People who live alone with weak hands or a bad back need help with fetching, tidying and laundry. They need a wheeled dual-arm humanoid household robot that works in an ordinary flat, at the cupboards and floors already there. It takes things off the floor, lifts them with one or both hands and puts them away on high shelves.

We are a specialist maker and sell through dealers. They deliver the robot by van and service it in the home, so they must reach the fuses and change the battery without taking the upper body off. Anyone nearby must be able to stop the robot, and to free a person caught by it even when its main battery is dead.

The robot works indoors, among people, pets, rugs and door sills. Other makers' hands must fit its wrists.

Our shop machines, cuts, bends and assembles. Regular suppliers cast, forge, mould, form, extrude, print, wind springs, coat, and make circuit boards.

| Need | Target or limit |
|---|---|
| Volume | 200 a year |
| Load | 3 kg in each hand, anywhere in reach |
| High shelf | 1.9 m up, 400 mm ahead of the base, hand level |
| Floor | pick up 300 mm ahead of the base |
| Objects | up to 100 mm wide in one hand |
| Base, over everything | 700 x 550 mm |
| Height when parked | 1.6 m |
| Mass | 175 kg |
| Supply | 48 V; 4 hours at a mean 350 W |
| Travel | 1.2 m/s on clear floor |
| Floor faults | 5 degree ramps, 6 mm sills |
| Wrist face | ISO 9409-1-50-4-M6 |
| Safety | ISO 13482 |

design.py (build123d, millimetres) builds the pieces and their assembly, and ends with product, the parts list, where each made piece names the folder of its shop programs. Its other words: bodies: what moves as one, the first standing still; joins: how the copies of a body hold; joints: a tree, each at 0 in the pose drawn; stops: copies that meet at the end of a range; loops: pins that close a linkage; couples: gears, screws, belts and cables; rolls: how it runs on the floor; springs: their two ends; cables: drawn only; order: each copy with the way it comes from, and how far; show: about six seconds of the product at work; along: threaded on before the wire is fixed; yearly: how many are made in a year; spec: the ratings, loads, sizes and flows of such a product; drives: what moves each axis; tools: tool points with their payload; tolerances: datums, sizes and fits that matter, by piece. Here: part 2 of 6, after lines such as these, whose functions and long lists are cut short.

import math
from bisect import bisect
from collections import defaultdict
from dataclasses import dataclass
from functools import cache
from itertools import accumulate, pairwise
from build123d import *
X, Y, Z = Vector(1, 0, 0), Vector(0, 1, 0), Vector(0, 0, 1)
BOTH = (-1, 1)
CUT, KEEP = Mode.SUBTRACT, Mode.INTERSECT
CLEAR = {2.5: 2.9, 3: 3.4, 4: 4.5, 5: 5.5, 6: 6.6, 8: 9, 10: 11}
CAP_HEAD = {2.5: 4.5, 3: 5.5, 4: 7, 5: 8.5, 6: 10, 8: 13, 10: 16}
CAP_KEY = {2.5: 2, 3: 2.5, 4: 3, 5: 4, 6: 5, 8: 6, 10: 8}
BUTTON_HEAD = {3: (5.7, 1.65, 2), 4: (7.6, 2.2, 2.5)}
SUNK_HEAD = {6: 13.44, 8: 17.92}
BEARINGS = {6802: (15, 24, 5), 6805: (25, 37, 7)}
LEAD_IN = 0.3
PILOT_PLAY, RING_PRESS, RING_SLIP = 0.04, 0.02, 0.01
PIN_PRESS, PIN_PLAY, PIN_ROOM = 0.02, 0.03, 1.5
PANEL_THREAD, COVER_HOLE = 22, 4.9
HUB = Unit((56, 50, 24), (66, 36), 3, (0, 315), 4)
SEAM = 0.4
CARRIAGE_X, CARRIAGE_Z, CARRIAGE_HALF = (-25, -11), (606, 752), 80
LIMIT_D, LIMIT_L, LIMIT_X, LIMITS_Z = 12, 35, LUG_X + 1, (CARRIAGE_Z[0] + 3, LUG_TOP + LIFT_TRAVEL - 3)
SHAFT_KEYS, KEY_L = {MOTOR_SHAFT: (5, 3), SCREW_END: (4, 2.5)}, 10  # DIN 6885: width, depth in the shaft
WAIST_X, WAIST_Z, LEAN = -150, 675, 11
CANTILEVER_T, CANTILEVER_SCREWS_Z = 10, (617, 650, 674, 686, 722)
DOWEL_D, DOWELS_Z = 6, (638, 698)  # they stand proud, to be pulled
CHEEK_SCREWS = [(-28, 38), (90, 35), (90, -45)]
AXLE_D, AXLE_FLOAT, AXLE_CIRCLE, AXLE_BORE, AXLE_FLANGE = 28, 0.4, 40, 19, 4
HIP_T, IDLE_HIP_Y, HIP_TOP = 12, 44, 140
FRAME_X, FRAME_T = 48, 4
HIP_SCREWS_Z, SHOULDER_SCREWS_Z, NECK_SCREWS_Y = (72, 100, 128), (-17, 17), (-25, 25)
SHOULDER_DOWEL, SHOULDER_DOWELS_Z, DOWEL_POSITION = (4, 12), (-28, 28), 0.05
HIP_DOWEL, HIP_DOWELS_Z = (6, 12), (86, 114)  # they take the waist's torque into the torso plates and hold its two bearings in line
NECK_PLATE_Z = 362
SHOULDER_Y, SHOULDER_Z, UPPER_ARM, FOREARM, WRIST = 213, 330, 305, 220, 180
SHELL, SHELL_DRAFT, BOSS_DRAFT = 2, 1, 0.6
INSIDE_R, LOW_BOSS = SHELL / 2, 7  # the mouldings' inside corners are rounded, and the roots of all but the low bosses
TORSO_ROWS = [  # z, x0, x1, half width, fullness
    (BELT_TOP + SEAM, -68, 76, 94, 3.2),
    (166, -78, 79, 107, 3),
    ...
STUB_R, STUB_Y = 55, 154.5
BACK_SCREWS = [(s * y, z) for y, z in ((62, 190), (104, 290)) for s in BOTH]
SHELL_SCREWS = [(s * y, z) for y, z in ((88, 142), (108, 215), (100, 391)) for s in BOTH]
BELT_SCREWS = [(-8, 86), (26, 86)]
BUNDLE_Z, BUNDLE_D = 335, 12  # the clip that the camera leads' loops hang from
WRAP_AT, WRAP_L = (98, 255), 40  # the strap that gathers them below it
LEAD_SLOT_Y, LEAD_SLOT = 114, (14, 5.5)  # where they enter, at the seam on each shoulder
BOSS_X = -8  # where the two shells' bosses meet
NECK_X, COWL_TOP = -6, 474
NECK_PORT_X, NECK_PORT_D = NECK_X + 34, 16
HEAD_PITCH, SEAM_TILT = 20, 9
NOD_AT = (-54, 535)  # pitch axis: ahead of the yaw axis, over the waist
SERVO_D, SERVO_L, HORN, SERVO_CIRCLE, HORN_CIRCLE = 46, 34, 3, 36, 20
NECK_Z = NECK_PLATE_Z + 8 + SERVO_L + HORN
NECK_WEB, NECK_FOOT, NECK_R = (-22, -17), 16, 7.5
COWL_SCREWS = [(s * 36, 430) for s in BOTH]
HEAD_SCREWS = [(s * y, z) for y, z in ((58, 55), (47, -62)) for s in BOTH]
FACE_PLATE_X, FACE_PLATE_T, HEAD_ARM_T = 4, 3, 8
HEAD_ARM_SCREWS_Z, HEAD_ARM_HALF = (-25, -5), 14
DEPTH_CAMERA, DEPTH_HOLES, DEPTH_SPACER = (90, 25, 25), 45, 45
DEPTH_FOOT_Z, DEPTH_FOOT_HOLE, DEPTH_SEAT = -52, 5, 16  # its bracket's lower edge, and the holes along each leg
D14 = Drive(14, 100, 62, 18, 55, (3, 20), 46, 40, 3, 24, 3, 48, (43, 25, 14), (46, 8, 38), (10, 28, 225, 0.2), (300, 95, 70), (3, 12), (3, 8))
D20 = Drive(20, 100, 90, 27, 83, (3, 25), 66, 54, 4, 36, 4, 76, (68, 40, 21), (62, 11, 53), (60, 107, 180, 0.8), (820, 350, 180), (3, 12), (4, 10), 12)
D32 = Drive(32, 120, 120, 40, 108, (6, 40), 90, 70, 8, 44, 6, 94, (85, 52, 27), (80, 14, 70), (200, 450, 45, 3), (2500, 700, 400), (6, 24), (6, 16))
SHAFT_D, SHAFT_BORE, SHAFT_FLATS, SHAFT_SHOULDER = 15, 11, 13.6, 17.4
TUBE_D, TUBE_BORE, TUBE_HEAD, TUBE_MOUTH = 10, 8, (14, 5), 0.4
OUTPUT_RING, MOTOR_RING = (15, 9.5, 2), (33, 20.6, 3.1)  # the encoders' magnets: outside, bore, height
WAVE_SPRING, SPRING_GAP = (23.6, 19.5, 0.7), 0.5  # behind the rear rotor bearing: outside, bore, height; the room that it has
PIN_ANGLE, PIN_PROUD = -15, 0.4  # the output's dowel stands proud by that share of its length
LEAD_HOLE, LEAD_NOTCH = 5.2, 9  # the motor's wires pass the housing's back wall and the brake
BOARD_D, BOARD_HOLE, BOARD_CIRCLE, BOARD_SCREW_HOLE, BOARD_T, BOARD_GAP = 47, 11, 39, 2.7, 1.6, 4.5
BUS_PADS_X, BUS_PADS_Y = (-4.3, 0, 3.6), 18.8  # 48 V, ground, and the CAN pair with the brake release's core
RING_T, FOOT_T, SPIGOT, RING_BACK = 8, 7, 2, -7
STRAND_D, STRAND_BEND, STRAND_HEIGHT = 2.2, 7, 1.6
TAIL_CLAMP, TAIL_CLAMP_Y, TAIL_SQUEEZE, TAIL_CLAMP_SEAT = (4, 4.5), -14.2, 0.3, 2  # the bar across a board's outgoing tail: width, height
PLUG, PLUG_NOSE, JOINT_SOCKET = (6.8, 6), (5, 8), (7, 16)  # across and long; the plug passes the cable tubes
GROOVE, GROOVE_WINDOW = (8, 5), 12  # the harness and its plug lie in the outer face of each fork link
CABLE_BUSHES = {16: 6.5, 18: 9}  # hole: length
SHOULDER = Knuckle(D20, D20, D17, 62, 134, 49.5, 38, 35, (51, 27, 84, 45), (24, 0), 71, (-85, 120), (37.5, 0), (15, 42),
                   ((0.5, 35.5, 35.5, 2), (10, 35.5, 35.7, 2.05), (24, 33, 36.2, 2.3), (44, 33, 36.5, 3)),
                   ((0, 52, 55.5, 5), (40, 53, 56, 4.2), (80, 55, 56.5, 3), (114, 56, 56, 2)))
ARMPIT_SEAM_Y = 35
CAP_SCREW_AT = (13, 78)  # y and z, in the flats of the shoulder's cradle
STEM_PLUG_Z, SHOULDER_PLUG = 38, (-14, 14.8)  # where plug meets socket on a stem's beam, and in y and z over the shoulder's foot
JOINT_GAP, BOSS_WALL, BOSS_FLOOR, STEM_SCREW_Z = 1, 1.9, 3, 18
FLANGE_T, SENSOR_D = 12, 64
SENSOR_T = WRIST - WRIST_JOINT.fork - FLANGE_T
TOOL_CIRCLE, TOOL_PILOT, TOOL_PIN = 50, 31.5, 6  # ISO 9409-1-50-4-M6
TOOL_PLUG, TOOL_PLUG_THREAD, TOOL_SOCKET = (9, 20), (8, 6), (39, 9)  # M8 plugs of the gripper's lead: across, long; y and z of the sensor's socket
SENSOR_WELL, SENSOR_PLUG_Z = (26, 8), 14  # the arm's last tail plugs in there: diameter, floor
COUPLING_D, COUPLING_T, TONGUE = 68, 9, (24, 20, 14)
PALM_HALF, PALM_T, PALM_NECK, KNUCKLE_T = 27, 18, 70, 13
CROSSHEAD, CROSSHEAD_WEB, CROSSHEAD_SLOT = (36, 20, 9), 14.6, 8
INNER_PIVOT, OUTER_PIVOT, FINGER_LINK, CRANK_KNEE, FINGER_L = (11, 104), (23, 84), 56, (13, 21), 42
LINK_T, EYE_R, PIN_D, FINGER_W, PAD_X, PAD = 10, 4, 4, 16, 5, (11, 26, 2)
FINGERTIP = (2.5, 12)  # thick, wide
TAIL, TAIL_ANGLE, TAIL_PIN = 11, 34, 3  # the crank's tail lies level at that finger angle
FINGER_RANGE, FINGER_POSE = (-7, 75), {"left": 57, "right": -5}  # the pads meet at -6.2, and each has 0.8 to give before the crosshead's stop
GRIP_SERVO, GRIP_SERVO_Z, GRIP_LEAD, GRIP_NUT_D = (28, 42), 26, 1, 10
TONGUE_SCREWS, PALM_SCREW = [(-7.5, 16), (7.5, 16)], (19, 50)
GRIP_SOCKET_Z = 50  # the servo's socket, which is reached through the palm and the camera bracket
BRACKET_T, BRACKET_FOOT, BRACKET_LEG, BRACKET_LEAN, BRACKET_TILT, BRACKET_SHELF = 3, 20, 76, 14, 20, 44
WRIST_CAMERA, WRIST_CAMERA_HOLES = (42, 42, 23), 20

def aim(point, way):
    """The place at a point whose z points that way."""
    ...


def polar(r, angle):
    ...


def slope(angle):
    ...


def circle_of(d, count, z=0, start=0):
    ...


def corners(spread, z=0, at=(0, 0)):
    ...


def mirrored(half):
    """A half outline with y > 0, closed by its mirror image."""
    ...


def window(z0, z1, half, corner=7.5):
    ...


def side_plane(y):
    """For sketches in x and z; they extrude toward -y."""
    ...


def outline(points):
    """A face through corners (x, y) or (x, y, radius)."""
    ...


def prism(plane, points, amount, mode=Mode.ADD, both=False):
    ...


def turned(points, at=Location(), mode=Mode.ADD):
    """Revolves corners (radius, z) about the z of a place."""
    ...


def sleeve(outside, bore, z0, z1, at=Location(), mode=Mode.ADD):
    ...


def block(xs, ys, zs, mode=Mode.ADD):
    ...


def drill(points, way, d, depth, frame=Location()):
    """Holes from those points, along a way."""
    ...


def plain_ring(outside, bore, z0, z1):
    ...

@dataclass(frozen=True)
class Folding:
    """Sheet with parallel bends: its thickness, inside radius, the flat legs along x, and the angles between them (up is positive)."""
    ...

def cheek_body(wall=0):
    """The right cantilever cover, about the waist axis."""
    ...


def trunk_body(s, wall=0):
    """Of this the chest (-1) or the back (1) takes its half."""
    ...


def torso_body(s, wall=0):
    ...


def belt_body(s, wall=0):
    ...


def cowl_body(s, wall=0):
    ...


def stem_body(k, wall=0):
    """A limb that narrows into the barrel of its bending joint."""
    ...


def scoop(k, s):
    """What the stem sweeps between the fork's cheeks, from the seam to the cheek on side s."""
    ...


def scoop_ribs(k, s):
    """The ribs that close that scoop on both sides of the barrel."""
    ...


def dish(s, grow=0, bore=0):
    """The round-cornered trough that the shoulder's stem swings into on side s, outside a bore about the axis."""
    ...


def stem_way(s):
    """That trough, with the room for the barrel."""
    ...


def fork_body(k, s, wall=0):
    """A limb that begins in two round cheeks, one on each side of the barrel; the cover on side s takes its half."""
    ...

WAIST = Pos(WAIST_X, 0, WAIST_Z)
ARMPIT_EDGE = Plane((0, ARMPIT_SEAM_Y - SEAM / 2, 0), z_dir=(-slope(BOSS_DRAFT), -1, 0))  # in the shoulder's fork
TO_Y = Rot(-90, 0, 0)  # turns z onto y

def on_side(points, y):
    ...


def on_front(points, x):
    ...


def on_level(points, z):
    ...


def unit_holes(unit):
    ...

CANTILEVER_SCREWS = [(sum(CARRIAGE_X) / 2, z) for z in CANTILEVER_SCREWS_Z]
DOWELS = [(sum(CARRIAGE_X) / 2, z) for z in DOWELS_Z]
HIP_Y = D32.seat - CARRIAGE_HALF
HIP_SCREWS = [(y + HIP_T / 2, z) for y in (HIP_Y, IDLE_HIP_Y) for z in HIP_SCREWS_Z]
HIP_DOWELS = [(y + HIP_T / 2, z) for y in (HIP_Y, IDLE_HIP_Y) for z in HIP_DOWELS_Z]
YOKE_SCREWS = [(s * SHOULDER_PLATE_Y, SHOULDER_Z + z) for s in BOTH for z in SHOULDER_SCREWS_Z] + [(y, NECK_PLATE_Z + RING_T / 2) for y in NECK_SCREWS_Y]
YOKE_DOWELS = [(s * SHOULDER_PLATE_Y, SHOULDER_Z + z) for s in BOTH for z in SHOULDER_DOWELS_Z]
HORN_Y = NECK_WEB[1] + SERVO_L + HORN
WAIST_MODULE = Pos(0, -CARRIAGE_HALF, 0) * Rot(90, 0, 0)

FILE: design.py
def make_sunk_screw(d, length):
    r = SUNK_HEAD[d] / 2
    with BuildPart() as screw:
        turned([(0, -length), (0.38 * d, -length), (d / 2, 0.12 * d - length), (d / 2, d / 2 - r), (r, 0), (0, 0)])
        with BuildSketch():
            RegularPolygon((CAP_KEY[d] - 1) / 2, 6, major_radius=False)
        extrude(amount=-0.4 * d, mode=CUT)
    return screw.part


def make_key(shaft):
    """DIN 6885 A, on the floor of its keyway and along x."""
    width, _ = SHAFT_KEYS[shaft]
    with BuildPart() as key:
        with BuildSketch():
            SlotOverall(KEY_L, width)
        extrude(amount=width)
    return key.part


def key_place(shaft, z):
    return Location(Plane((SHAFT_KEYS[shaft][1] - shaft / 2, 0, z), x_dir=Z, z_dir=-X))


def make_standoff(d, length):
    with BuildPart() as post:
        with BuildSketch():
            RegularPolygon(CAP_HEAD[d] / 2, 6, major_radius=False)
        extrude(amount=length)
        sleeve(d, 0, -2 * d, 0)
        drill([(0, 0, length)], -Z, d, 8)
    return post.part


def make_pin(d, length):
    with BuildPart() as pin:
        sleeve(d, 0, 0, length)
        chamfer(pin.edges().filter_by(GeomType.CIRCLE), d / 10)
    return pin.part


def make_inner_ring(number):
    bore, outside, width = BEARINGS[number]
    return plain_ring(bore + 0.32 * (outside - bore), bore, 0, width)


def make_outer_ring(number):
    bore, outside, width = BEARINGS[number]
    with BuildPart() as ring:
        sleeve(outside, outside - 0.32 * (outside - bore), 0, width)
        sleeve(outside - 1, bore + 0.32 * (outside - bore) + 0.1, 0.3, width - 0.3)
    return ring.part


def make_rotor_race(outer):
    """A ring of the rotor's bearing. The balls, which run in the inner ring's groove, are drawn as a bead on the outer one"""
    bore, outside, width = BEARINGS[6802]
    wall, middle = 0.16 * (outside - bore), width / 2
    r, rim = bore / 2 + wall + 0.05 * outer, outside / 2 - wall
    groove = [(r, middle - 0.9), (r - 0.5, middle - 0.6), (r - 0.5, middle + 0.6), (r, middle + 0.9)]
    with BuildPart() as ring:
        if outer:
            turned([(outside / 2, 0), (rim, 0), (rim, 0.3), (r, 0.3), *groove, (r, width - 0.3), (rim, width - 0.3), (rim, width), (outside / 2, width)])
        else:
            turned([(bore / 2, 0), (r, 0), *groove, (r, width), (bore / 2, width)])
    return ring.part


def make_washer():
    return plain_ring(12, 4.3, -1, 0)


def make_insert(d, length):
    return plain_ring(d + 1, d, -length, 0)


def hex_nut(flats, d, height):
    with BuildPart() as nut:
        with BuildSketch():
            RegularPolygon(flats / 2, 6, major_radius=False)
            Circle(d / 2, mode=CUT)
        extrude(amount=height)
    return nut.part


def make_panel_nut():
    return hex_nut(25, PANEL_THREAD, -4)


def make_switch_nut():
    return hex_nut(18, LIMIT_D, 6)


def boxed(unit, fins=0):
    length, width, height = unit.size
    with BuildPart() as box:
        with BuildSketch():
            RectangleRounded(length, width, 5)
        extrude(amount=height)
        with BuildSketch():
            RectangleRounded(*(v + 3 * unit.screw for v in unit.spread), 3)
        extrude(amount=unit.flange)
        drill(corners(unit.spread), Z, CLEAR[unit.screw], unit.flange)
        if fins:
            with BuildSketch(Plane.XY.offset(height)), GridLocations((length - 10) / fins, 0, fins, 1):
                Rectangle(length / fins / 2, width)
            extrude(amount=-height / 4, mode=CUT)
    return box.part


# ======== Joint modules
def make_reducer_ring(m):
    """Circular spline and outer race of the crossed-roller bearing."""
    r, race = m.out_d / 2 + 0.05, 2.5 - m.hub
    with BuildPart() as ring:
        turned([(r + 1.2, -2), (m.d / 2, -2), (m.d / 2, -m.length), (m.plate_d / 2, -m.length), (m.plate_d / 2, 1.6 - m.length),
                (m.spline_r + 0.05, 1.6 - m.length),
                (m.spline_r + 0.05, -m.hub - 0.2), (r, -m.hub - 0.2), (r, race - 1), (r + 1, race), (r, race + 1), (r, -4), (r + 1.2, -4)])
        drill(m.ring_holes(0), -Z, CLEAR[m.screw[0]], m.length)
        drill(m.ring_holes(0), -Z, CAP_HEAD[m.screw[0]] + 0.4, ring_screw_seat(m))
        drill([m.case_pin_at(-m.length)], Z, m.case_pin[0] + PIN_PLAY, m.case_pin[1] / 2)
    return ring.part


def ring_screw_seat(m):
    return m.seat + min(2 * m.screw[0], 10) - m.screw[1]


def case_holes(m, depth, frame=Location()):
    """In the ring that holds a module: its screws and its dowel."""
    drill(m.ring_holes(-m.seat), -Z, m.screw[0], depth, frame)
    drill([m.case_pin_at(-m.seat)], -Z, m.case_pin[0] + PIN_PLAY, depth, frame)


def out_pin_hole(m, frame=Location()):
    drill([m.out_pin_at(0)], Z, m.out_pin[0] + PIN_PLAY, PIN_PROUD * m.out_pin[1] + PIN_ROOM, frame)


def make_reducer_output(m):
    """Output flange, inner race and flexspline."""
    r, race, bore, (pin, length) = m.out_d / 2, 2.5 - m.hub, TUBE_D / 2 + 0.2, m.out_pin
    with BuildPart() as output:
        turned([(bore, -SPIGOT - 0.5), (m.pilot / 2, -SPIGOT - 0.5), (m.pilot / 2, -0.5), (m.pilot / 2 + 0.5, 0), (r, 0), (r, race + 1), (r + 1, race),
                (r, race - 1), (r, -m.hub),
                (m.spline_r, -m.hub), (m.spline_r, 2.5 - m.length), (m.spline_r - 0.6, 2.5 - m.length), (m.spline_r - 0.6, -m.hub), (bore, -m.hub)])
        drill([(0, 0, -SPIGOT - 0.5)], -Z, *TUBE_HEAD)
        drill(circle_of(m.out_circle, 12), -Z, m.out_screw, m.hub - 2)
        drill([m.out_pin_at(0)], -Z, pin - PIN_PRESS, (1 - PIN_PROUD) * length)
    return output.part


def make_wave_generator(m):
    """Its hub is pressed on up to the front bearing."""
    with BuildPart() as generator:
        sleeve(2 * m.spline_r - 1.3, SHAFT_D - 0.01, 2.5 - m.length, -m.hub - 1)
        sleeve(SHAFT_SHOULDER, SHAFT_D - 0.01, -m.length, 2.5 - m.length)
    return generator.part


def make_output_seal(m):
    return plain_ring(m.out_d + 2.5, m.out_d, -4, -2)


def make_stator(m):
    outside, bore, length = m.stator
    with BuildPart() as stator:
        sleeve(outside, bore + 4, 0, length)
        sleeve(outside - 1, bore, 2, length - 2)
    return stator.part


def make_rotor(m):
    return plain_ring(m.stator[1] - 1, m.stator[1] - 7, 1, m.stator[2] - 1)


def make_brake(m):
    outside, length, circle = m.brake
    with BuildPart() as brake:
        sleeve(outside, SHAFT_D + 4, -length, 0)
        sleeve(circle - 9, 0, -3.7, -1.5, mode=CUT)
        block((-outside, 3.5 - circle / 2), (-LEAD_NOTCH / 2, LEAD_NOTCH / 2), (-length, 0), CUT)
        drill(m.brake_holes(0), -Z, CLEAR[2.5], length)
        drill(m.brake_holes(-5), -Z, 5, length)
        drill(circle_of(BOARD_CIRCLE, 3, -length), Z, 2.5, 5.5)
    return brake.part


def make_brake_disc(m):
    """It floats along the rotor shaft's two flats, which drive it."""
    with BuildPart() as disc:
        sleeve(m.brake[2] - 10, 0, -3.6, -1.6)
        sleeve(SHAFT_D + 3, 0, -4.6, -0.6)
        with BuildSketch():
            Circle(SHAFT_D / 2 + 0.03)
            Rectangle(2 * SHAFT_D, SHAFT_FLATS + 0.05, mode=KEEP)
        extrude(amount=-5, mode=CUT)
    return disc.part


def make_motor_encoder_ring():
    """Its steel hub is bonded on up to the rotor shaft's end. Its two tracks of 1.5 mm poles tell the place within a whole turn of the motor.

    The field of so fine a scale is spent within a pole's width, short of the output's sensor.
    """
    (outside, bore, high), seat = MOTOR_RING, (SHAFT_D + PILOT_PLAY) / 2
    with BuildPart() as ring:
        turned([(6, 0), (seat, 0), (seat, 3), (9, 3), (9, -0.3), (bore / 2 + 1, -0.3), (bore / 2 + 1, 1.8 - high), (outside / 2, 1.8 - high),
                (outside / 2, -high), (bore / 2, -high), (bore / 2, -1.1), (8.5, -1.1), (8.5, -0.5), (6, -0.5)])
    return ring.part


def make_wave_spring():
    """Presses the rear rotor bearing's outer ring forward with 50 N. Its four waves are left off"""
    outside, bore, high = WAVE_SPRING
    return plain_ring(outside, bore, 0, high)


def make_output_encoder_ring():
    outside, bore, high = OUTPUT_RING
    return plain_ring(outside, bore, 0, high)


def make_housing(m):
    """The rear bearing's standing ring slides in its seat, on a wave spring."""
    seat, barrel, race = m.stator[0] / 2 + 0.02, (m.barrel - PILOT_PLAY) / 2, (BEARINGS[6802][1] + RING_SLIP) / 2
    lip, floor = WAVE_SPRING[1] / 2, 1.5 - SPRING_GAP - m.back
    with BuildPart() as housing:
        turned([(0, -m.length), (m.d / 2, -m.length), (m.d / 2, -m.seat), (barrel, -m.seat), (barrel, -m.seat - 12), (barrel - 0.5, -m.seat - 13),
                (barrel - 0.5, 0.5 - m.back), (barrel - 1, -m.back), (0, -m.back)])
        turned([(0, -m.length), (m.plate_d / 2 + LEAD_IN, -m.length), (m.plate_d / 2, -m.length - LEAD_IN), (m.plate_d / 2, -m.length - 5),
                (seat, -m.length - 5), (seat, -m.stator_end),
                (race + 1, -m.stator_end), (race, -m.stator_end - 1), (race, floor), (lip, floor), (lip, -m.back), (0, -m.back)], mode=CUT)
        drill(m.ring_holes(-m.length), -Z, CLEAR[m.screw[0]], m.flange)
        drill([m.case_pin_at(-m.length)], -Z, m.case_pin[0] - PIN_PRESS, m.flange)
        drill(m.brake_holes(-m.back), Z, 2.5, m.back - m.stator_end)
        drill([m.lead_hole(-m.back)], Z, LEAD_HOLE, m.back - m.stator_end)
    return housing.part


def make_bearing_plate(m):
    """Slides over the front bearing, which the spring holds against its lip, and is the pilot between housing and reducer."""
    r, race = (m.plate_d - PILOT_PLAY) / 2, (BEARINGS[6802][1] + RING_SLIP) / 2
    with BuildPart() as plate:
        turned([(race - 1.25, 1.5), (r - LEAD_IN, 1.5), (r, 1.5 - LEAD_IN), (r, -4.7), (r - LEAD_IN, -5), (race + LEAD_IN, -5), (race, -4.7),
                (race, 0.2), (race - 1.25, 0.2)])
    return plate.part


def shaft_flat(m, s):
    """One of the two flats behind the rear bearing, as a face that reaches past the shaft."""
    return (Plane((0, s * SHAFT_FLATS / 2, 0), x_dir=-X * s, z_dir=Y * s) * outline(window(-m.brake_end - 8, -m.back - 0.3, 12, 4.5))).face()


def make_rotor_shaft(m, stock=0):
    """Before grinding, its two seats have stock on them."""
    r, seat, collar = SHAFT_D / 2 + 0.005 + stock, (m.stator[1] - 7.04) / 2, SHAFT_SHOULDER / 2
    front, rear, lead = -m.hub - 1, -m.brake_end, LEAD_IN + stock
    with BuildPart() as shaft:
        turned([(SHAFT_BORE / 2, front), (r - lead, front), (r, front - lead), (r, -m.length - 5), (collar, -m.length - 5), (collar, -m.length - 6),
                (seat, -m.length - 6), (seat, 0.5 - m.stator_end), (collar, 0.5 - m.stator_end), (collar, -m.stator_end - 1),
                (r, -m.stator_end - 1), (r, rear + lead), (r - lead, rear), (SHAFT_BORE / 2, rear)])
        for s in BOTH:
            extrude(shaft_flat(m, s), 2, dir=Y * s, mode=CUT)
    return shaft.part


def make_cable_tube(m):
    """Its head is pressed onto a step in the output flange; turned in the same setting, the step at its far end carries the output's magnet."""
    head, r, step, top = (TUBE_HEAD[0] + RING_PRESS) / 2, TUBE_D / 2, (OUTPUT_RING[1] - PILOT_PLAY) / 2, -SPIGOT - 0.5
    neck, ring, bore = top - TUBE_HEAD[1], OUTPUT_RING[2] - m.tube_end, TUBE_BORE / 2
    with BuildPart() as tube:
        turned([(bore + TUBE_MOUTH, top), (head, top), (head, neck + LEAD_IN), (head - LEAD_IN, neck), (r, neck), (r, ring), (step, ring),
                (step, -m.tube_end), (bore + TUBE_MOUTH, -m.tube_end), (bore, TUBE_MOUTH - m.tube_end), (bore, top - TUBE_MOUTH)])
    return tube.part


def make_cable_bush(d):
    return plain_ring(d - 0.1, d - 3, -SPIGOT, CABLE_BUSHES[d] - SPIGOT)


def make_board_carrier():
    r, bore, lean, feet = BOARD_D / 2, MOTOR_RING[0] / 2 + 0.4, BOARD_GAP * slope(SHELL_DRAFT), circle_of(BOARD_CIRCLE, 3)
    with BuildPart() as carrier:
        turned([(r - 1.6, 0), (r, 0), (r - lean, BOARD_GAP), (r - 1.6 + lean, BOARD_GAP)])
        for foot in feet:
            turned([(0, 0), (3, 0), (3 - lean, BOARD_GAP), (0, BOARD_GAP)], Pos(foot))
        turned([(0, 0), (bore, 0), (bore + lean, BOARD_GAP), (0, BOARD_GAP)], mode=CUT)
        split(bisect_by=Plane((-13, 0, 0), z_dir=(1, 0, -slope(SHELL_DRAFT))))  # open for the motor's wires
        for foot in feet:
            turned([(0, 0), (CLEAR[2.5] / 2 - lean, 0), (CLEAR[2.5] / 2, BOARD_GAP), (0, BOARD_GAP)], Pos(foot), CUT)
    return carrier.part


def make_drive_board():
    with BuildPart() as board:
        sleeve(BOARD_D, BOARD_HOLE, 0, BOARD_T)
        drill(circle_of(BOARD_CIRCLE, 3), Z, BOARD_SCREW_HOLE, BOARD_T)
        drill([(x, s * BUS_PADS_Y, 0) for x in BUS_PADS_X[:2] for s in BOTH], Z, 2.15, BOARD_T)
    return board.part


def make_tail_clamp():
    """Two of the board's screws draw it down on the outgoing tail, so that the joint's twist stops short of the solder."""
    (wide, high), feet, jaw = TAIL_CLAMP, circle_of(BOARD_CIRCLE, 3)[:2], STRAND_D - TAIL_SQUEEZE
    path = [feet[0][:2], (4.5, -TAIL_CLAMP_Y), (-6.5, -TAIL_CLAMP_Y), feet[1][:2]]
    with BuildPart() as clamp:
        extrude(Plane.XY.offset(jaw) * bar(path, wide), high - jaw)
        for foot in feet:
            turned([(0, 0), (3.5, 0), (3.55, jaw), (3.5, high), (0, high)], Pos(foot))
        drill(feet, Z, CLEAR[2.5], high)
        drill(on_level(feet, TAIL_CLAMP_SEAT), Z, CAP_HEAD[2.5] + 0.4, high)
    return clamp.part


def plug_nose(play=0):
    """With its latching bead."""
    r, length = PLUG_NOSE[0] / 2 + play, PLUG_NOSE[1] + play
    return [(r, 0), (r, 2 - play), (r + 0.4, 2.4 - play), (r, 4), (r, length - LEAD_IN), (r - LEAD_IN, length), (0, length)]


def make_joint_plug():
    """Ends a board's outgoing tail. Its key and contacts are left off"""
    d, length = PLUG
    with BuildPart() as plug:
        turned([(0, -length), (d / 2, -length), (d / 2, 0), *plug_nose()])
    return plug.part


def make_joint_socket():
    """Ends a board's incoming tail, and sticks to the link by its flat foot, toward -y."""
    across, length = JOINT_SOCKET
    with BuildPart() as socket:
        with BuildSketch():
            Circle(across / 2)
            Rectangle(across, across / 2, align=(Align.CENTER, Align.MAX))
        extrude(amount=length)
        turned([(0, 0), *plug_nose(0.05)], mode=CUT)
    return socket.part


def make_socket_seat():
    """Lifts the shoulder's socket over the screws in the stem's foot."""
    y, z = SHOULDER_PLUG
    with BuildPart() as seat:
        block((-6, 6), (y - 8.5, y + 3), (FOOT_T, z - 1.5))
        block((-JOINT_SOCKET[0] / 2 - 0.15, JOINT_SOCKET[0] / 2 + 0.15), (y - 9, y + 4), (z - JOINT_SOCKET[0] / 2, z), CUT)
    return seat.part


# ======== Arms
def foot_holes(m, z):
    """Those of the output's holes that the stem leaves free."""
    angles = range(30, 180, 30) if m.out_count == 12 else (60, 90, 120)
    return [(*polar(m.out_circle / 2, s * a), z) for s in BOTH for a in angles]


def strand_z(m):
    return -m.brake_end - BOARD_GAP - BOARD_T - STRAND_HEIGHT


def groove_end(k):
    """Where the harness turns in through the fork link."""
    return min(k.fork + strand_z(k.after), k.cradle - 3)


def bend_module(k):
    return Pos(0, k.face, 0) * TO_Y


def stem_plug(k):
    """Where the tail out of a roll joint meets the bending module's: on the beam's web, or lying over the shoulder's foot."""
    if k is SHOULDER:
        return Pos(0, *SHOULDER_PLUG) * Rot(90, 0, 0)
    return Pos(0, RING_BACK - JOINT_SOCKET[0] / 2, STEM_PLUG_Z) * Rot(0, 0, 180)


def fork_plug(k):
    """Where the tail out of a bending joint meets the next roll module's: in the groove, short of its window."""
    return Pos(0, k.plate[0] - GROOVE[1] + JOINT_SOCKET[0] / 2, groove_end(k) - GROOVE_WINDOW - JOINT_SOCKET[1])


def stem_screws(k, s):
    return [((s * k.beam[0], 0, STEM_SCREW_Z), X * s), ((s * (k.drive.d / 2 - 1), 0, k.stem), X * s)]


def fork_screws(k, s):
    """Into the ring on the free side (-1), into side plate and cradle on the drive side (1); the shoulder's go into the flats of ring and cradle."""
    top = k.fork - k.after.seat
    if k is SHOULDER:
        return [(point, X * s) for point in on_front([CAP_SCREW_AT, (0, top - RING_T / 2)], s * (k.after.d / 2 - 1))]
    if s < 0:
        return [((sx * round(k.after.d / 7), 1 - k.after.d / 2, top - RING_T / 2), -Y) for sx in BOTH]
    return [((sx * k.cheek_screw[0], k.plate[0], k.cheek_screw[1]), Y) for sx in BOTH] + [((0, k.plate[3] or k.after.d / 2 - 1, top - 2 * RING_T), Y)]


def armpit_cheek_screws():
    k, (x, z) = SHOULDER, SHOULDER.cheek_screw
    return [((x, k.plate[0], z), Y), ((x, k.plate[3], k.fork - k.after.seat - 2 * RING_T), Y)]


def make_stem_link(k):
    """A foot on the roll joint's output, an H beam, and the ring that holds the bending module"""
    m, (hx, hy), foot, face = k.drive, k.beam, k.before.out_d / 2, k.face - k.drive.seat
    beam_top = k.stem - m.d / 2 - 3

    def stem(top):
        half = [(foot + 8, 0), (foot + 8, FOOT_T), (hx, FOOT_T, 5.5), (hx, top)]
        return [*half, *((-p[0], *p[1:]) for p in reversed(half))]

    with BuildPart() as link:
        with BuildSketch(side_plane(face)):
            with Locations((0, k.stem)):
                Circle(m.d / 2)
                Rectangle(m.d - 2, m.d + 2, mode=KEEP)
            add(outline(stem(k.stem)))
            fillet(vertices().filter_by(lambda v: abs(abs(v.X) - hx) < 0.01 and v.Y > FOOT_T + 6), 6)
        extrude(amount=face - RING_BACK)
        if hy:
            prism(Plane.XZ, stem(beam_top), hy, both=True)
            pocket = [(4.5 - hx, beam_top), (4.5 - hx, FOOT_T + 4, 6), (hx - 4.5, FOOT_T + 4, 6), (hx - 4.5, beam_top)]
            prism(side_plane(hy), pocket, hy - face, CUT)
            prism(side_plane(RING_BACK), pocket, hy + RING_BACK, CUT)
        sleeve(200, 2 * foot, 0, FOOT_T + 7, mode=CUT)
        sleeve(2 * foot, 0, 0, FOOT_T)
        sleeve(k.before.pilot - PILOT_PLAY, 0, -SPIGOT, 0)
        drill([(0, 0, -SPIGOT)], Z, k.before.cable_way, k.way_depth)
        drill(foot_holes(k.before, 0), Z, CLEAR[k.before.out_screw], FOOT_T)
        out_pin_hole(k.before)
        module = Pos(0, 0, k.stem) * bend_module(k)
        drill([(0, 0, -m.seat)], -Z, m.barrel, face - RING_BACK, module)
        case_holes(m, face - RING_BACK, module)
        for point, way in stem_screws(k, 1) + stem_screws(k, -1):
            drill([point], -way, 3, 7.5)
    return link.part


def cradle_section(m, half, y):
    """From the ring's flats back to a side plate at y."""
    side = [(m.d / 2 - 1, m.d / 10), (m.d / 2 - 1, 0.225 * m.d), (half, y)]
    return [*side, *((-x, y) for x, y in reversed(side))]

def make_fork_link(k):
    """A side plate on the bending joint's output, and a cradle and ring for the next roll module"""
    m, after, (back, half, step, step_y) = k.drive, k.after, k.plate
    top, inner, module = k.fork - after.seat, k.half + JOINT_GAP, bend_module(k)
    with BuildPart() as link:
        with BuildSketch(side_plane(back)):
            Circle(m.out_d / 2 + 1.5)
            add(outline([(half, 0), (half, k.cradle, 6.5), (50, k.cradle), (50, step), (-50, step), (-50, k.cradle), (-half, k.cradle, 6.5), (-half, 0)]))
            fillet(vertices().filter_by(lambda v: abs(abs(v.X) - half) < 0.01 and 0 < v.Y < m.out_d / 2), 12)
        extrude(amount=back - inner)
        with BuildSketch(Plane.XY.offset(k.cradle - 7)):
            Rectangle(200, 200)
            add(outline(cradle_section(after, half, back)), mode=CUT)
        extrude(amount=top, mode=CUT)
        prism(Plane.XY.offset(k.cradle), cradle_section(after, half, back), step - k.cradle)
        if step_y:
            prism(Plane.XY.offset(step), cradle_section(after, half, step_y), top - step)
        with BuildSketch(Plane.XY.offset(top)):
            Circle(after.d / 2)
            Rectangle(after.d - 2, after.d - 2, mode=KEEP)
            add(outline([polar(after.d / 2, 228), (-0.21 * after.d, 1 - after.d / 2), (0.21 * after.d, 1 - after.d / 2), polar(after.d / 2, 312)]))
        extrude(amount=step - top)
        block((-50, 50), (-50, after.d / 10), (k.cradle, top - RING_T), CUT)
        sleeve(m.out_d, 0, 0, inner - k.face, module)
        sleeve(m.pilot - PILOT_PLAY, 0, -SPIGOT, 0, module)
        drill([(0, 0, top)], -Z, after.barrel, top - k.cradle)
        case_holes(after, RING_T + 2, Pos(0, 0, k.fork))
        drill([(0, 0, -SPIGOT)], Z, m.pilot - 8, 20, module)
        drill(circle_of(m.out_circle, m.out_count), Z, CLEAR[m.out_screw], FOOT_T, module)
        drill(circle_of(m.out_circle, m.out_count, FOOT_T), Z, CAP_HEAD[m.out_screw] + 0.7, 12, module)
        out_pin_hole(m, module)
        prism(side_plane(back), window(0, groove_end(k), GROOVE[0] / 2, 3.5), GROOVE[1], CUT)
        prism(side_plane(back), window(groove_end(k) - 11, groove_end(k) + 2.5, GROOVE_WINDOW / 2, 3.5), back - inner + 0.5, CUT)
        for point, way in fork_screws(k, 1) + fork_screws(k, -1) + armpit_cheek_screws() * (k is SHOULDER):
            drill([point], -way, 3, 8)
    return link.part


def hollowed(outer, room, screws, d=3, draft=0):
    """Adds a shell with a boss for each screw, which is given by where it enters the frame and the way out."""
    with BuildPart() as inside:
        add(room)
        for point, way in screws:
            boss(point, way, d, 90, draft, CUT)
            if room.solid().is_inside(Vector(point) + Vector(way) * LOW_BOSS):
                fillet(inside.edges(Select.NEW), INSIDE_R)
    add(outer)
    add(inside.part, mode=CUT)


def boss(point, way, d, length, draft, mode=Mode.ADD):
    r = BUTTON_HEAD[d][0] / 2 + BOSS_WALL
    turned([(0, 0), (r - 1.25, 0), (r, 2.5), (r + (length - 2.5) * slope(draft), length), (0, length)], aim(point, way), mode)


def sunk(screws, d=3, draft=0):
    seat = BUTTON_HEAD[d][0] / 2 + 0.25
    for point, way in screws:
        turned([(0, -1), (CLEAR[d] / 2, -1), (CLEAR[d] / 2, BOSS_FLOOR), (seat, BOSS_FLOOR), (seat + 90 * slope(draft), 90), (0, 90)], aim(point, way), CUT)


def halve(at, way):
    """Keeps what lies that way of a seam."""
    split(bisect_by=Plane(Vector(at) + way * SEAM / 2, z_dir=way))


def make_stem_cover(k):
    with BuildPart() as cover:
        hollowed(stem_body(k), stem_body(k, SHELL), stem_screws(k, 1), draft=BOSS_DRAFT)
        halve((0, 0, 0), X)
        sunk(stem_screws(k, 1), draft=BOSS_DRAFT)
    return cover.part


def make_fork_cover(k, s):
    with BuildPart() as cover:
        hollowed(fork_body(k, s), fork_body(k, s, SHELL).cut(*scoop_ribs(k, s)), fork_screws(k, s), draft=BOSS_DRAFT)
        halve((0, 0, 0), Y * s)
        add(scoop(k, s), mode=CUT)
        sunk(fork_screws(k, s), draft=BOSS_DRAFT)
    return cover.part


def make_shoulder_cover(s):
    """The smooth cap over the shoulder (-1), or the half that faces the torso (1). The floor of its dish ends at the barrel."""
    k, barrel = SHOULDER, 2 * SHOULDER.radius
    with BuildPart() as cover:
        hollowed(fork_body(k, s), fork_body(k, s, SHELL) - (dish(s, SHELL, barrel) - dish(s, -1)), fork_screws(k, s), draft=BOSS_DRAFT)
        halve((0, 0, 0), X * s)
        if s > 0:
            split(bisect_by=ARMPIT_EDGE)
        add(stem_way(s), mode=CUT)
        sunk(fork_screws(k, s), draft=BOSS_DRAFT)
    return cover.part


def make_armpit_cheek():
    """Closes the armpit cover over the fork link's side plate."""
    with BuildPart() as cheek:
        hollowed(fork_body(SHOULDER, 1), fork_body(SHOULDER, 1, SHELL), armpit_cheek_screws(), draft=BOSS_DRAFT)
        halve((0, 0, 0), X)
        halve((0, ARMPIT_SEAM_Y, 0), Y)
        add(stem_way(1), mode=CUT)
        sunk(armpit_cheek_screws(), draft=BOSS_DRAFT)
    return cheek.part


def make_tool_flange():
    """ISO 9409-1-50-4-M6"""
    pilot = (D14.pilot - PILOT_PLAY) / 2
    with BuildPart() as flange:
        turned([(8, -SPIGOT), (pilot, -SPIGOT), (pilot, 0), (31.5, 0), (31.5, FLANGE_T - 0.5), (31, FLANGE_T), (TOOL_PILOT / 2 + LEAD_IN, FLANGE_T),
                (TOOL_PILOT / 2, FLANGE_T - LEAD_IN), (TOOL_PILOT / 2, FLANGE_T - 6), (8, FLANGE_T - 6)])
        drill(circle_of(D14.out_circle, 6), Z, CLEAR[3], FLANGE_T)
        drill(circle_of(D14.out_circle, 6, FOOT_T), Z, CAP_HEAD[3] + 0.9, FLANGE_T)
        drill(circle_of(TOOL_CIRCLE, 4, start=45), Z, 6, FLANGE_T)
        drill([(0, TOOL_CIRCLE / 2, 0)], Z, TOOL_PIN - PIN_PRESS, FLANGE_T)
        out_pin_hole(D14)
    return flange.part


SENSOR_PLUG = Pos(0, SENSOR_WELL[0] / 2, SENSOR_PLUG_Z) * TO_Y


def make_force_sensor():
    """With a lit button, and on the camera's side a boss with the socket for the gripper."""
    r, (well, floor), (socket_y, socket_z) = SENSOR_D / 2, SENSOR_WELL, TOOL_SOCKET
    with BuildPart() as sensor:
        turned([(5, -2.5), (TOOL_PILOT / 2 - 0.02, -2.5), (TOOL_PILOT / 2 - 0.02, 0), (r, 0), (r, SENSOR_T - 7), (r - 1, SENSOR_T - 6),
                (r, SENSOR_T - 5), (r, SENSOR_T),
                (TOOL_PILOT / 2 + 0.5, SENSOR_T), (TOOL_PILOT / 2, SENSOR_T - 0.5), (TOOL_PILOT / 2, SENSOR_T - 3), (well / 2, SENSOR_T - 3),
                (well / 2, floor), (5, floor)])
        sleeve(11, 6, -2, 1, aim((r, 0, 7.5), X))
        prism(Plane.XY.offset(1), [(-8, r - 2), (8, r - 2), (8, socket_y + 6, 4), (-8, socket_y + 6, 4)], socket_z - 1)
        drill([(0, socket_y, socket_z)], -Z, TOOL_PLUG_THREAD[0], TOOL_PLUG_THREAD[1] + 1)
        turned([(0, -1), (PLUG[0] / 2 + 0.1, -1), (PLUG[0] / 2 + 0.1, 0), *plug_nose(0.05)], SENSOR_PLUG, CUT)
        drill(circle_of(TOOL_CIRCLE, 4, start=45), Z, CLEAR[6], SENSOR_T)
        drill(circle_of(TOOL_CIRCLE, 4, 10, 45), Z, CAP_HEAD[6] + 0.5, SENSOR_T)
        drill(circle_of(TOOL_CIRCLE, 4, SENSOR_T), -Z, 6, 10)
        drill([(0, TOOL_CIRCLE / 2, 0)], Z, TOOL_PIN + 0.05, 6)
    return sensor.part


def make_tool_plug():
    """IEC 61076-2-104 M8, with its coupling screw and its moulded grip."""
    (d, length), (thread, deep) = TOOL_PLUG, TOOL_PLUG_THREAD
    with BuildPart() as plug:
        turned([(0, -deep), (thread / 2, -deep), (thread / 2, 0), (d / 2, 0), (d / 2, 12), (d / 2 - 1, 12), (2.5, length), (0, length)])
    return plug.part


# ======== Grippers
def crosshead_z(angle):
    return OUTER_PIVOT[1] + polar(TAIL, angle - TAIL_ANGLE)[1]


TAIL_END = polar(TAIL, 180 + TAIL_ANGLE)
HEEL_PIVOT = OUTER_PIVOT[0] - INNER_PIVOT[0], OUTER_PIVOT[1] - INNER_PIVOT[1]
COUPLING_SEAT = 2.7
BRACKET = Folding(BRACKET_T, BRACKET_T, (BRACKET_FOOT, BRACKET_LEG, BRACKET_SHELF), (BRACKET_LEAN, 90 - BRACKET_TILT - BRACKET_LEAN))
BRACKET_PLACE = Location(Plane((0, PALM_T, COUPLING_T + 0.5), x_dir=Z, z_dir=Y))
CAMERA_ON_BRACKET = BRACKET.start(2) + BRACKET_SHELF / 2
TOOL_SOCKETS = aim((0, TOOL_SOCKET[0], TOOL_SOCKET[1] - SENSOR_T), Z), aim((0, GRIP_SERVO[0] / 2, GRIP_SOCKET_Z), Y)


def make_coupling():
    with BuildPart() as coupling:
        sleeve(COUPLING_D, 0, 0, COUPLING_T)
        sleeve(TOOL_PILOT - PILOT_PLAY, 0, -2.5, 0)
        with BuildSketch(Plane.XY.offset(COUPLING_T)):
            Rectangle(*TONGUE[:2])
        extrude(amount=TONGUE[2])
        drill(circle_of(TOOL_CIRCLE, 4), Z, CLEAR[6], COUPLING_T)
        drill(circle_of(TOOL_CIRCLE, 4, COUPLING_SEAT), Z, CAP_HEAD[6] + 0.5, COUPLING_T)
        drill(on_side(TONGUE_SCREWS, TONGUE[1] / 2), -Y, 4, TONGUE[1])
    return coupling.part


def make_palm_half():
    half = [(PALM_HALF, COUPLING_T), (PALM_HALF, OUTER_PIVOT[1] + 6, 12), (INNER_PIVOT[0] + 3, INNER_PIVOT[1] + 5, 5)]
    stops = crosshead_z(FINGER_RANGE[0]) - CROSSHEAD[2] / 2, crosshead_z(FINGER_RANGE[1]) + CROSSHEAD[2] / 2
    pockets = [  # width, z0, z1, corner, depth
        (TONGUE[0] + 0.1, 0, GRIP_SERVO_Z + 10, 3.2, TONGUE[1] / 2),
        (GRIP_SERVO[0] + 0.1, GRIP_SERVO_Z - 0.05, GRIP_SERVO_Z + GRIP_SERVO[1] + 0.05, 3.2, GRIP_SERVO[0] / 2 + 0.05),
        (8, PALM_NECK - 10, PALM_NECK + 10, 3.2, 4),
        (100, PALM_NECK + 1, 130, 3.2, LINK_T / 2 + 0.1),
        (CROSSHEAD[0] + 3.6, *stops, 1.7, CROSSHEAD[1] / 2 + 0.05),
    ]
    with BuildPart() as palm:
        prism(side_plane(PALM_T), [*half, *((-p[0], *p[1:]) for p in reversed(half))], PALM_T)
        with BuildSketch():
            Rectangle(100, 100)
            RectangleRounded(2 * PALM_HALF, 2 * PALM_T, 10, mode=CUT)
        extrude(amount=PALM_NECK + 4, mode=CUT)
        block((-PALM_HALF, PALM_HALF), (KNUCKLE_T, PALM_T), (PALM_NECK + 4, 130), CUT)
        for width, z0, z1, corner, depth in pockets:
            with BuildSketch(side_plane(depth)), Locations((0, (z0 + z1) / 2)):
                RectangleRounded(width, z1 - z0, corner)
            extrude(amount=depth, mode=CUT)
        drill(on_side([INNER_PIVOT, OUTER_PIVOT], 0), Y, PIN_D - 0.02, PALM_T)
        drill(on_side([(-x, z) for x, z in (INNER_PIVOT, OUTER_PIVOT)], 0), Y, PIN_D + 0.03, PALM_T)
        drill(on_side(TONGUE_SCREWS, 0), Y, CLEAR[4], PALM_T)
        drill(on_side([PALM_SCREW], 0), Y, CLEAR[3], PALM_T)
        drill(on_side([PALM_SCREW], 13), Y, CAP_HEAD[3] + 1, PALM_T)
        drill([(-PALM_SCREW[0], 0, PALM_SCREW[1])], Y, 3, 10)
        drill([(0, 0, GRIP_SOCKET_Z)], Y, TOOL_PLUG[0] + 0.5, PALM_T)
    return palm.part


def bar(points, width=2 * EYE_R):
    """A flat link through its eyes."""
    with BuildSketch() as sketch:
        for a, b in pairwise(points):
            SlotCenterPoint(((a[0] + b[0]) / 2, (a[1] + b[1]) / 2), b, width)
    return sketch.sketch


def make_finger_crank():
    path = [TAIL_END, (0, 0), CRANK_KNEE, (0, FINGER_LINK)]
    with BuildPart() as crank:
        with BuildSketch(Plane.XZ):
            add(bar(path))
            fillet([vertices().sort_by_distance(near)[0] for near in ((CRANK_KNEE[0] - EYE_R, CRANK_KNEE[1], 0), (-3, 3, 0))], 6)
        extrude(amount=LINK_T / 2, both=True)
        drill(on_side([path[1], path[3]], LINK_T / 2), -Y, PIN_D + 0.03, LINK_T)
        drill(on_side([TAIL_END], LINK_T / 2), -Y, TAIL_PIN - 0.02, LINK_T)
    return crank.part


def make_finger_link():
    eyes = [(0, 0), (0, FINGER_LINK)]
    with BuildPart() as link:
        extrude(Plane.XZ * bar(eyes), LINK_T / 2, both=True)
        drill(on_side(eyes, LINK_T / 2), -Y, PIN_D + 0.03, LINK_T)
        drill([(0, LINK_T / 2, FINGER_LINK / 2)], -Y, TAIL_PIN - PIN_PRESS, LINK_T)
    return link.part


def make_finger():
    """A slim blade on a clevis for the two links."""
    face, (hx, hz), (thick, wide), root = PAD[2] - PAD_X, HEEL_PIVOT, FINGERTIP, FINGER_L - PAD[1]
    with BuildPart() as finger:
        prism(Plane.XZ, [(face, FINGER_L), (face + thick, FINGER_L, 1.5), (3, root + 2, 10), (8, 9, 8), (hx + 6, hz - EYE_R, 3.5), (hx - 2.5, hz - EYE_R, 3.5),
                         (-EYE_R, -1.5, 4), (-EYE_R, 9), (face, 13, 8)], FINGER_W / 2, both=True)
        block((-10, 30), (-LINK_T / 2 - 0.1, LINK_T / 2 + 0.1), (-40, EYE_R + 2), CUT)
        for s in BOTH:
            block((-10, 30), (s * wide / 2, s * FINGER_W), (root, FINGER_L), CUT)
        drill(on_side([(0, 0), HEEL_PIVOT], FINGER_W / 2), -Y, PIN_D - 0.02, FINGER_W)
    return finger.part


def make_finger_pad():
    with BuildPart() as pad:
        with BuildSketch():
            RectangleRounded(PAD[1], PAD[0], 2)
        extrude(amount=PAD[2])
    return pad.part


def crosshead_slots():
    with BuildSketch() as slots, GridLocations(CROSSHEAD[0], 0, 2, 1):
        SlotOverall(2 * CROSSHEAD_SLOT, TAIL_PIN + 0.06)
    return slots.sketch


def make_crosshead():
    """Its open slots push the cranks' tail pins"""
    with BuildPart() as crosshead:
        Box(*CROSSHEAD)
        with BuildSketch(), GridLocations(CROSSHEAD[0], 0, 2, 1):
            RectangleRounded(CROSSHEAD[0] - CROSSHEAD_WEB, LINK_T + 3, 3.2)
        extrude(amount=CROSSHEAD[2], both=True, mode=CUT)
        extrude(Plane.XZ * crosshead_slots(), CROSSHEAD[1], both=True, mode=CUT)
        Hole((GRIP_NUT_D + 0.03) / 2)
    return crosshead.part


def make_gripper_servo():
    with BuildPart() as servo:
        with BuildSketch(Plane.XZ), Locations((0, GRIP_SERVO[1] / 2)):
            RectangleRounded(*GRIP_SERVO, 3.5)
        extrude(amount=GRIP_SERVO[0] / 2, both=True)
        turned([(0, 0), (3.03, 0), (3.03, -3), (6.05, -3), (6.05, -15), (0, -15)], Pos(0, 0, GRIP_SERVO[1]), CUT)
        drill([(0, GRIP_SERVO[0] / 2, GRIP_SOCKET_Z - GRIP_SERVO_Z)], -Y, TOOL_PLUG_THREAD[0], TOOL_PLUG_THREAD[1] + 1)
    return servo.part


def make_gripper_lead_screw():
    with BuildPart() as screw:
        turned([(0, 33), (3, 33), (3, -3.05), (6, -3.05), (6, -14.95), (0, -14.95)])
    return screw.part


def make_gripper_nut():
    return plain_ring(GRIP_NUT_D, 6.06, -CROSSHEAD[2] / 2, CROSSHEAD[2] / 2)


def camera_bracket_flat():
    end = BRACKET.start(2) + BRACKET_SHELF
    with BuildSketch() as flat:
        add(outline(mirrored([(0, 17, 3), (BRACKET.start(1) + 4, 17), (BRACKET.start(1) + 40, 21), (end, 21, 4)])))
        with Locations((BRACKET.start(1) + BRACKET_LEG / 2, 0)):
            RectangleRounded(BRACKET_LEG - 20, 16, 4, mode=CUT)
        with Locations([(z - BRACKET_PLACE.position.Z, x) for x, z in TONGUE_SCREWS]):
            Circle(CLEAR[4] / 2, mode=CUT)
        with Locations([(CAMERA_ON_BRACKET, s * WRIST_CAMERA_HOLES / 2) for s in BOTH]):
            Circle(CLEAR[3] / 2, mode=CUT)
    return flat.sketch


def make_camera_bracket():
    return BRACKET.fold(camera_bracket_flat())


def make_wrist_camera():
    with BuildPart() as camera:
        with BuildSketch():
            RectangleRounded(*WRIST_CAMERA[:2], 5)
        extrude(amount=WRIST_CAMERA[2])
        drill([(0, s * 9, WRIST_CAMERA[2]) for s in BOTH], -Z, 10, 1)
        drill([(0, s * WRIST_CAMERA_HOLES / 2, 0) for s in BOTH], Z, 3, 7)
    return camera.part


# ======== Waist and torso
def cantilever(s):
    """Adds the plate on that side, about the waist axis"""
    rear, outer = CARRIAGE_X[1] - WAIST_X, s * (CARRIAGE_HALF + CANTILEVER_T)
    plane = side_plane(max(outer, s * CARRIAGE_HALF))
    prism(plane, [(-55, 55, 54), (-55, -55, 50), (rear, -67, 3), (rear, 55, 3)], CANTILEVER_T)
    prism(plane, [(58, 20, 10), (58, -28, 10), (112, -28, 10), (112, 20, 10)], CANTILEVER_T, CUT)
    drill(on_side(CANTILEVER_SCREWS, outer), -Y * s, CLEAR[6], CANTILEVER_T, WAIST.inverse())
    drill(on_side(DOWELS, outer), -Y * s, DOWEL_D - 0.02, CANTILEVER_T, WAIST.inverse())
    drill(on_side(CHEEK_SCREWS, outer), -Y * s, 3, CANTILEVER_T)


def make_left_cantilever():
    with BuildPart() as plate:
        cantilever(-1)
        sleeve(D32.pilot - PILOT_PLAY, 0, -SPIGOT, 0, WAIST_MODULE)
        drill([(0, 0, -SPIGOT)], Z, 24, 20, WAIST_MODULE)
        drill(circle_of(D32.out_circle, 6, start=30), Z, CLEAR[8], CANTILEVER_T, WAIST_MODULE)
        drill([D32.out_pin_at(0)], Z, D32.out_pin[0] + PIN_PLAY, CANTILEVER_T, WAIST_MODULE)
    return plate.part


def make_right_cantilever():
    with BuildPart() as plate:
        cantilever(1)
        drill([(0, 0, CARRIAGE_HALF)], Z, AXLE_D, CANTILEVER_T, TO_Y)
        drill(circle_of(AXLE_CIRCLE, 4, CARRIAGE_HALF, 45), Z, 4, CANTILEVER_T, TO_Y)
    return plate.part


def make_waist_axle(stock=0):
    """Hollow, for the torso's cables. It slides into the bearing's standing ring, which centres it before it is screwed fast.

    Before grinding, its journal has stock on it
    """
    shoulder, r, journal = IDLE_HIP_Y + HIP_T - CARRIAGE_HALF - CANTILEVER_T + 0.3, (AXLE_D - AXLE_FLOAT) / 2, (BEARINGS[6805][0] - RING_SLIP) / 2 + stock
    with BuildPart() as axle:
        turned([(AXLE_BORE / 2 + 3, AXLE_FLANGE), (25, AXLE_FLANGE), (25, 0), (r, 0), (r, shoulder + 0.5), (r - 0.5, shoulder), (journal, shoulder),
                (journal, shoulder - 7.5 + stock), (journal - 0.5 - stock, shoulder - 8),
                (AXLE_BORE / 2, shoulder - 8), (AXLE_BORE / 2, AXLE_FLANGE - 3)])
        drill(circle_of(AXLE_CIRCLE, 4, start=45), Z, CLEAR[4], AXLE_FLANGE)
    return axle.part


def hip_holes(y):
    prism(side_plane(y + HIP_T), [(-26, 72, 10), (26, 72, 10), (26, 124, 10), (-26, 124, 10)], HIP_T, CUT)
    for s in BOTH:
        drill([(s * FRAME_X, y + HIP_T / 2, z) for z in HIP_SCREWS_Z], -X * s, 5, 16)
        drill([(s * FRAME_X, y + HIP_T / 2, z) for z in HIP_DOWELS_Z], -X * s, HIP_DOWEL[0] + PIN_PLAY, HIP_DOWEL[1] - FRAME_T + PIN_ROOM)


def make_drive_hip_plate():
    """Holds the waist module"""
    with BuildPart() as plate:
        with BuildSketch(side_plane(HIP_Y + HIP_T)):
            Circle(D32.d / 2 + 1)
            Rectangle(2 * FRAME_X, HIP_TOP, align=(Align.CENTER, Align.MIN))
            fillet(vertices().filter_by(lambda v: 1 < v.Y < HIP_TOP - 1), 12)
            Circle(D32.barrel / 2, mode=CUT)
        extrude(amount=HIP_T)
        case_holes(D32, HIP_T, WAIST_MODULE)
        hip_holes(HIP_Y)
    return plate.part


def make_idle_hip_plate():
    """Holds the waist's support bearing"""
    _, outside, width = BEARINGS[6805]
    with BuildPart() as plate:
        prism(side_plane(IDLE_HIP_Y + HIP_T), [(-24, -30, 24), (24, -30, 24), (FRAME_X, 58), (FRAME_X, HIP_TOP), (-FRAME_X, HIP_TOP), (-FRAME_X, 58)], HIP_T)
        drill([(0, IDLE_HIP_Y + HIP_T, 0)], -Y, outside - RING_PRESS, width)
        drill([(0, IDLE_HIP_Y, 0)], Y, outside - 3, HIP_T)
        hip_holes(IDLE_HIP_Y)
    return plate.part


def make_torso_plate():
    """Front and back of the torso's box frame"""
    half = [(58, 60, 4), (58, 150, 20), (72, 182, 20), (72, 235, 20), (123, 280, 10), (123, 365, 7), (52, 365, 8), (38, NECK_PLATE_Z + RING_T + 2, 4)]
    with BuildPart() as plate:
        with BuildSketch():
            add(outline([*half, *((-p[0], *p[1:]) for p in reversed(half))]))
            with Locations((0, 210)):
                RectangleRounded(76, 110, 20, mode=CUT)
            with Locations((0, 322)):
                RectangleRounded(46, 56, 12, mode=CUT)
        extrude(amount=FRAME_T)
        for points, d in (HIP_SCREWS, CLEAR[5]), (YOKE_SCREWS, CLEAR[4]), (BACK_SCREWS, 4), (BELT_SCREWS + unit_holes(HUB), 3):
            drill(on_level(points, 0), Z, d, FRAME_T)
        for points, (dowel, _) in (YOKE_DOWELS, SHOULDER_DOWEL), (HIP_DOWELS, HIP_DOWEL):
            drill(on_level(points, 0), Z, dowel - PIN_PRESS, FRAME_T)
    return plate.part


def make_shoulder_plate():
    """Holds an arm's first module. Four dowels in its edges take the arm's moment into the torso plates"""
    dowel, length = SHOULDER_DOWEL
    with BuildPart() as plate:
        prism(Plane.XY, mirrored([(-47, 24, 12), (-35, FRAME_X), (35, FRAME_X), (47, 24, 12)]), -RING_T)
        drill([(0, 0, 0)], -Z, D20.barrel, RING_T)
        case_holes(D20, RING_T, Pos(0, 0, D20.seat))
        for s in BOTH:
            drill([(x, s * FRAME_X, -RING_T / 2) for x in SHOULDER_SCREWS_Z], -Y * s, 4, 11)
            drill([(x, s * FRAME_X, -RING_T / 2) for x in SHOULDER_DOWELS_Z], -Y * s, dowel + PIN_PLAY, length - FRAME_T + PIN_ROOM)
    return plate.part


def make_neck_plate():
    """Holds the yaw servo"""
    with BuildPart() as plate:
        block((-FRAME_X, FRAME_X), (-33, 33), (0, RING_T))
        drill(circle_of(SERVO_CIRCLE, 4, start=45), Z, CLEAR[3], RING_T, Pos(NECK_X, 0, 0))
        drill([(NECK_PORT_X, 0, 0)], Z, NECK_PORT_D, RING_T)
        for s in BOTH:
            drill([(s * FRAME_X, y, RING_T / 2) for y in NECK_SCREWS_Y], -X * s, 4, 11)
    return plate.part


def cheek_screws(s):
    return [(point, Y * s) for point in on_side(CHEEK_SCREWS, s * (CARRIAGE_HALF + CANTILEVER_T))]


@cache
def make_right_waist_cover():
    with BuildPart() as cover:
        hollowed(cheek_body(), cheek_body(SHELL), cheek_screws(1), draft=BOSS_DRAFT)
        sunk(cheek_screws(1), draft=BOSS_DRAFT)
    return cover.part


def make_left_waist_cover():
    with BuildPart() as cover:
        mirror(make_right_waist_cover(), about=Plane.XZ)
    return cover.part


def belt_screws(s):
    return [(point, X * s) for point in on_front(BELT_SCREWS, s * (FRAME_X + FRAME_T))]


def make_hip_cover(s):
    with BuildPart() as cover:
        hollowed(belt_body(s), belt_body(s, SHELL), belt_screws(s), draft=BOSS_DRAFT)
        drill([(0, 0, 0)], -Y, D32.d + 3, 100)
        drill([(0, 0, 0)], Y, AXLE_D + 4, 100)
        halve((0, 0, 0), X * s)
        sunk(belt_screws(s), draft=BOSS_DRAFT)
    return cover.part


SHELL_BOSSES = on_front(SHELL_SCREWS, BOSS_X)
BACK_BOSSES = [(point, X) for point in on_front(BACK_SCREWS, FRAME_X + FRAME_T) + SHELL_BOSSES]


def neck_opening(s):
    top, *xs, half, _ = TORSO_ROWS[-1]
    return Solid.extrude(Face(Wire.make_ellipse(abs(xs[s > 0]) + 1, half + 2, Plane.XY.offset(NECK_Z))), Z * (top + 1 - NECK_Z))


def torso_shell(s, bosses):
    hollowed(torso_body(s), torso_body(s, SHELL), bosses, 4, BOSS_DRAFT)
    split(bisect_by=Plane((0, 0, 0), z_dir=X * s))
    drill([(0, -200, SHOULDER_Z), (0, 120, SHOULDER_Z)], Y, 2 * SHOULDER.flank[0], 80)
    add(neck_opening(s), mode=CUT)


def make_chest_shell():
    with BuildPart() as cores:
        for point in SHELL_BOSSES:
            turned([(0, 0), (2.5, 0), (2.5, 8), (2.5 - 60 * slope(BOSS_DRAFT), 68), (0, 68)], aim(point, -X))
        add(trunk_body(-1, SHELL + 0.2), mode=KEEP)
    with BuildPart() as shell:
        torso_shell(-1, [(point, -X) for point in SHELL_BOSSES])
        add(cores.part, mode=CUT)
    return shell.part


def make_back_shell():
    long, wide = LEAD_SLOT
    with BuildPart() as shell:
        torso_shell(1, BACK_BOSSES)
        for s in BOTH:
            slot = [(-1, wide / 2 + 0.3), (long, wide / 2, 2.5)]
            prism(Plane((0, s * LEAD_SLOT_Y, SHOULDER_Z + STUB_R + 6)), mirrored(slot), 20, CUT)
        for point in SHELL_BOSSES:
            boss(point, X, 4, -BOSS_X, BOSS_DRAFT)
        sunk(BACK_BOSSES, 4, BOSS_DRAFT)
    return shell.part


def make_grommet(d, wall):
    with BuildPart() as grommet:
        turned([(d / 3, -wall - 2), (d / 2 + 0.6, -wall - 2), (d / 2 + 0.6, -wall), (d / 2, -wall), (d / 2, 0), (0.6 * d, 0), (0.55 * d, 3), (d / 3, 3)])
    return grommet.part


def make_cable_clip(d):
    """A self-adhesive saddle with its tie; the cable's middle lies one diameter over its foot."""
    with BuildPart() as clip:
        block((0.5 - d, d - 0.5), (0.5 - d, d - 0.5), (0, d / 2))
        drill([(0, 0, 0)], Z, d / 2, d / 4)
        sleeve(d + 2.5, d, -1.5, 1.5, aim((0, 0, d), X))
        block((-1.5, 1.5), (d / 2, 2 * d), (d - 0.5, d + 1))
    return clip.part


def make_bundle_wrap():
    return plain_ring(BUNDLE_D + 3, BUNDLE_D, -WRAP_L / 2, WRAP_L / 2)


# ======== Neck and head
NECK_T = NECK_WEB[1] - NECK_WEB[0]
NECK_BEND = Folding(NECK_T, NECK_R, (NECK_FOOT - NECK_WEB[1] - NECK_R, NOD_AT[1] + 22 - NECK_Z - NECK_T - NECK_R), (90,))
NECK_BRACKET_PLACE = Location(Plane((0, NECK_FOOT, NECK_Z), x_dir=-Y, z_dir=Z))
HEAD_BOSSES = [(point, X) for point in on_front(HEAD_SCREWS, FACE_PLATE_X + FACE_PLATE_T)]
HEAD_ARM_SCREWS = [(HORN_Y + HEAD_ARM_T / 2, z) for z in HEAD_ARM_SCREWS_Z]
DEPTH_Y = [s * DEPTH_HOLES / 2 - 12 for s in BOTH]
DEPTH_SCREWS = [(y, DEPTH_FOOT_Z + DEPTH_FOOT_HOLE) for y in DEPTH_Y]
DEPTH_BRACKET = Folding(3, 3, (13, 24), (HEAD_PITCH + SEAM_TILT,))
DEPTH_BRACKET_PLACE = Location(Plane((FACE_PLATE_X - DEPTH_SPACER, 0, DEPTH_FOOT_Z), x_dir=Z, z_dir=-X))
DEPTH_PLACE = DEPTH_BRACKET_PLACE * DEPTH_BRACKET.place(1) * Pos(DEPTH_BRACKET.start(1) + DEPTH_SEAT, 0, DEPTH_BRACKET.t) * Rot(0, 0, 90)


def cowl_screws(s):
    return [(point, X * s) for point in on_front(COWL_SCREWS, 0)]


def make_neck_cowl(s):
    with BuildPart() as cores:
        for point, way in cowl_screws(s):
            turned([(0, 0), (2, 0), (2 - 60 * slope(BOSS_DRAFT), 60), (0, 60)], aim(point, way))
        add(cowl_body(s, SHELL + 0.2), mode=KEEP)
    with BuildPart() as cowl:
        hollowed(cowl_body(s), cowl_body(s, SHELL), cowl_screws(s), draft=BOSS_DRAFT)
        split(bisect_by=Plane((0, 0, 0), z_dir=X * s))
        add(Pos(0, 0, 0.1) * trunk_body(s), mode=CUT)
        if s > 0:
            sunk(cowl_screws(s), draft=BOSS_DRAFT)
        else:
            add(cores.part, mode=CUT)
    return cowl.part


def make_head_servo():
    with BuildPart() as case:
        sleeve(SERVO_D, 0, 0, SERVO_L)
        turned([(0, 0), (13.05, 0), (13.05, -3), (15.05, -3), (15.05, -14), (0, -14)], Pos(0, 0, SERVO_L), CUT)
        drill(circle_of(SERVO_CIRCLE, 4, start=45), Z, 3, 10)
    return case.part


def make_head_servo_output():
    with BuildPart() as horn:
        turned([(0, 0), (13, 0), (13, -HORN - 3.05), (15, -HORN - 3.05), (15, -HORN - 13.95), (0, -HORN - 13.95)])
        drill(circle_of(HORN_CIRCLE, 4, start=45), -Z, 3, 10)
    return horn.part
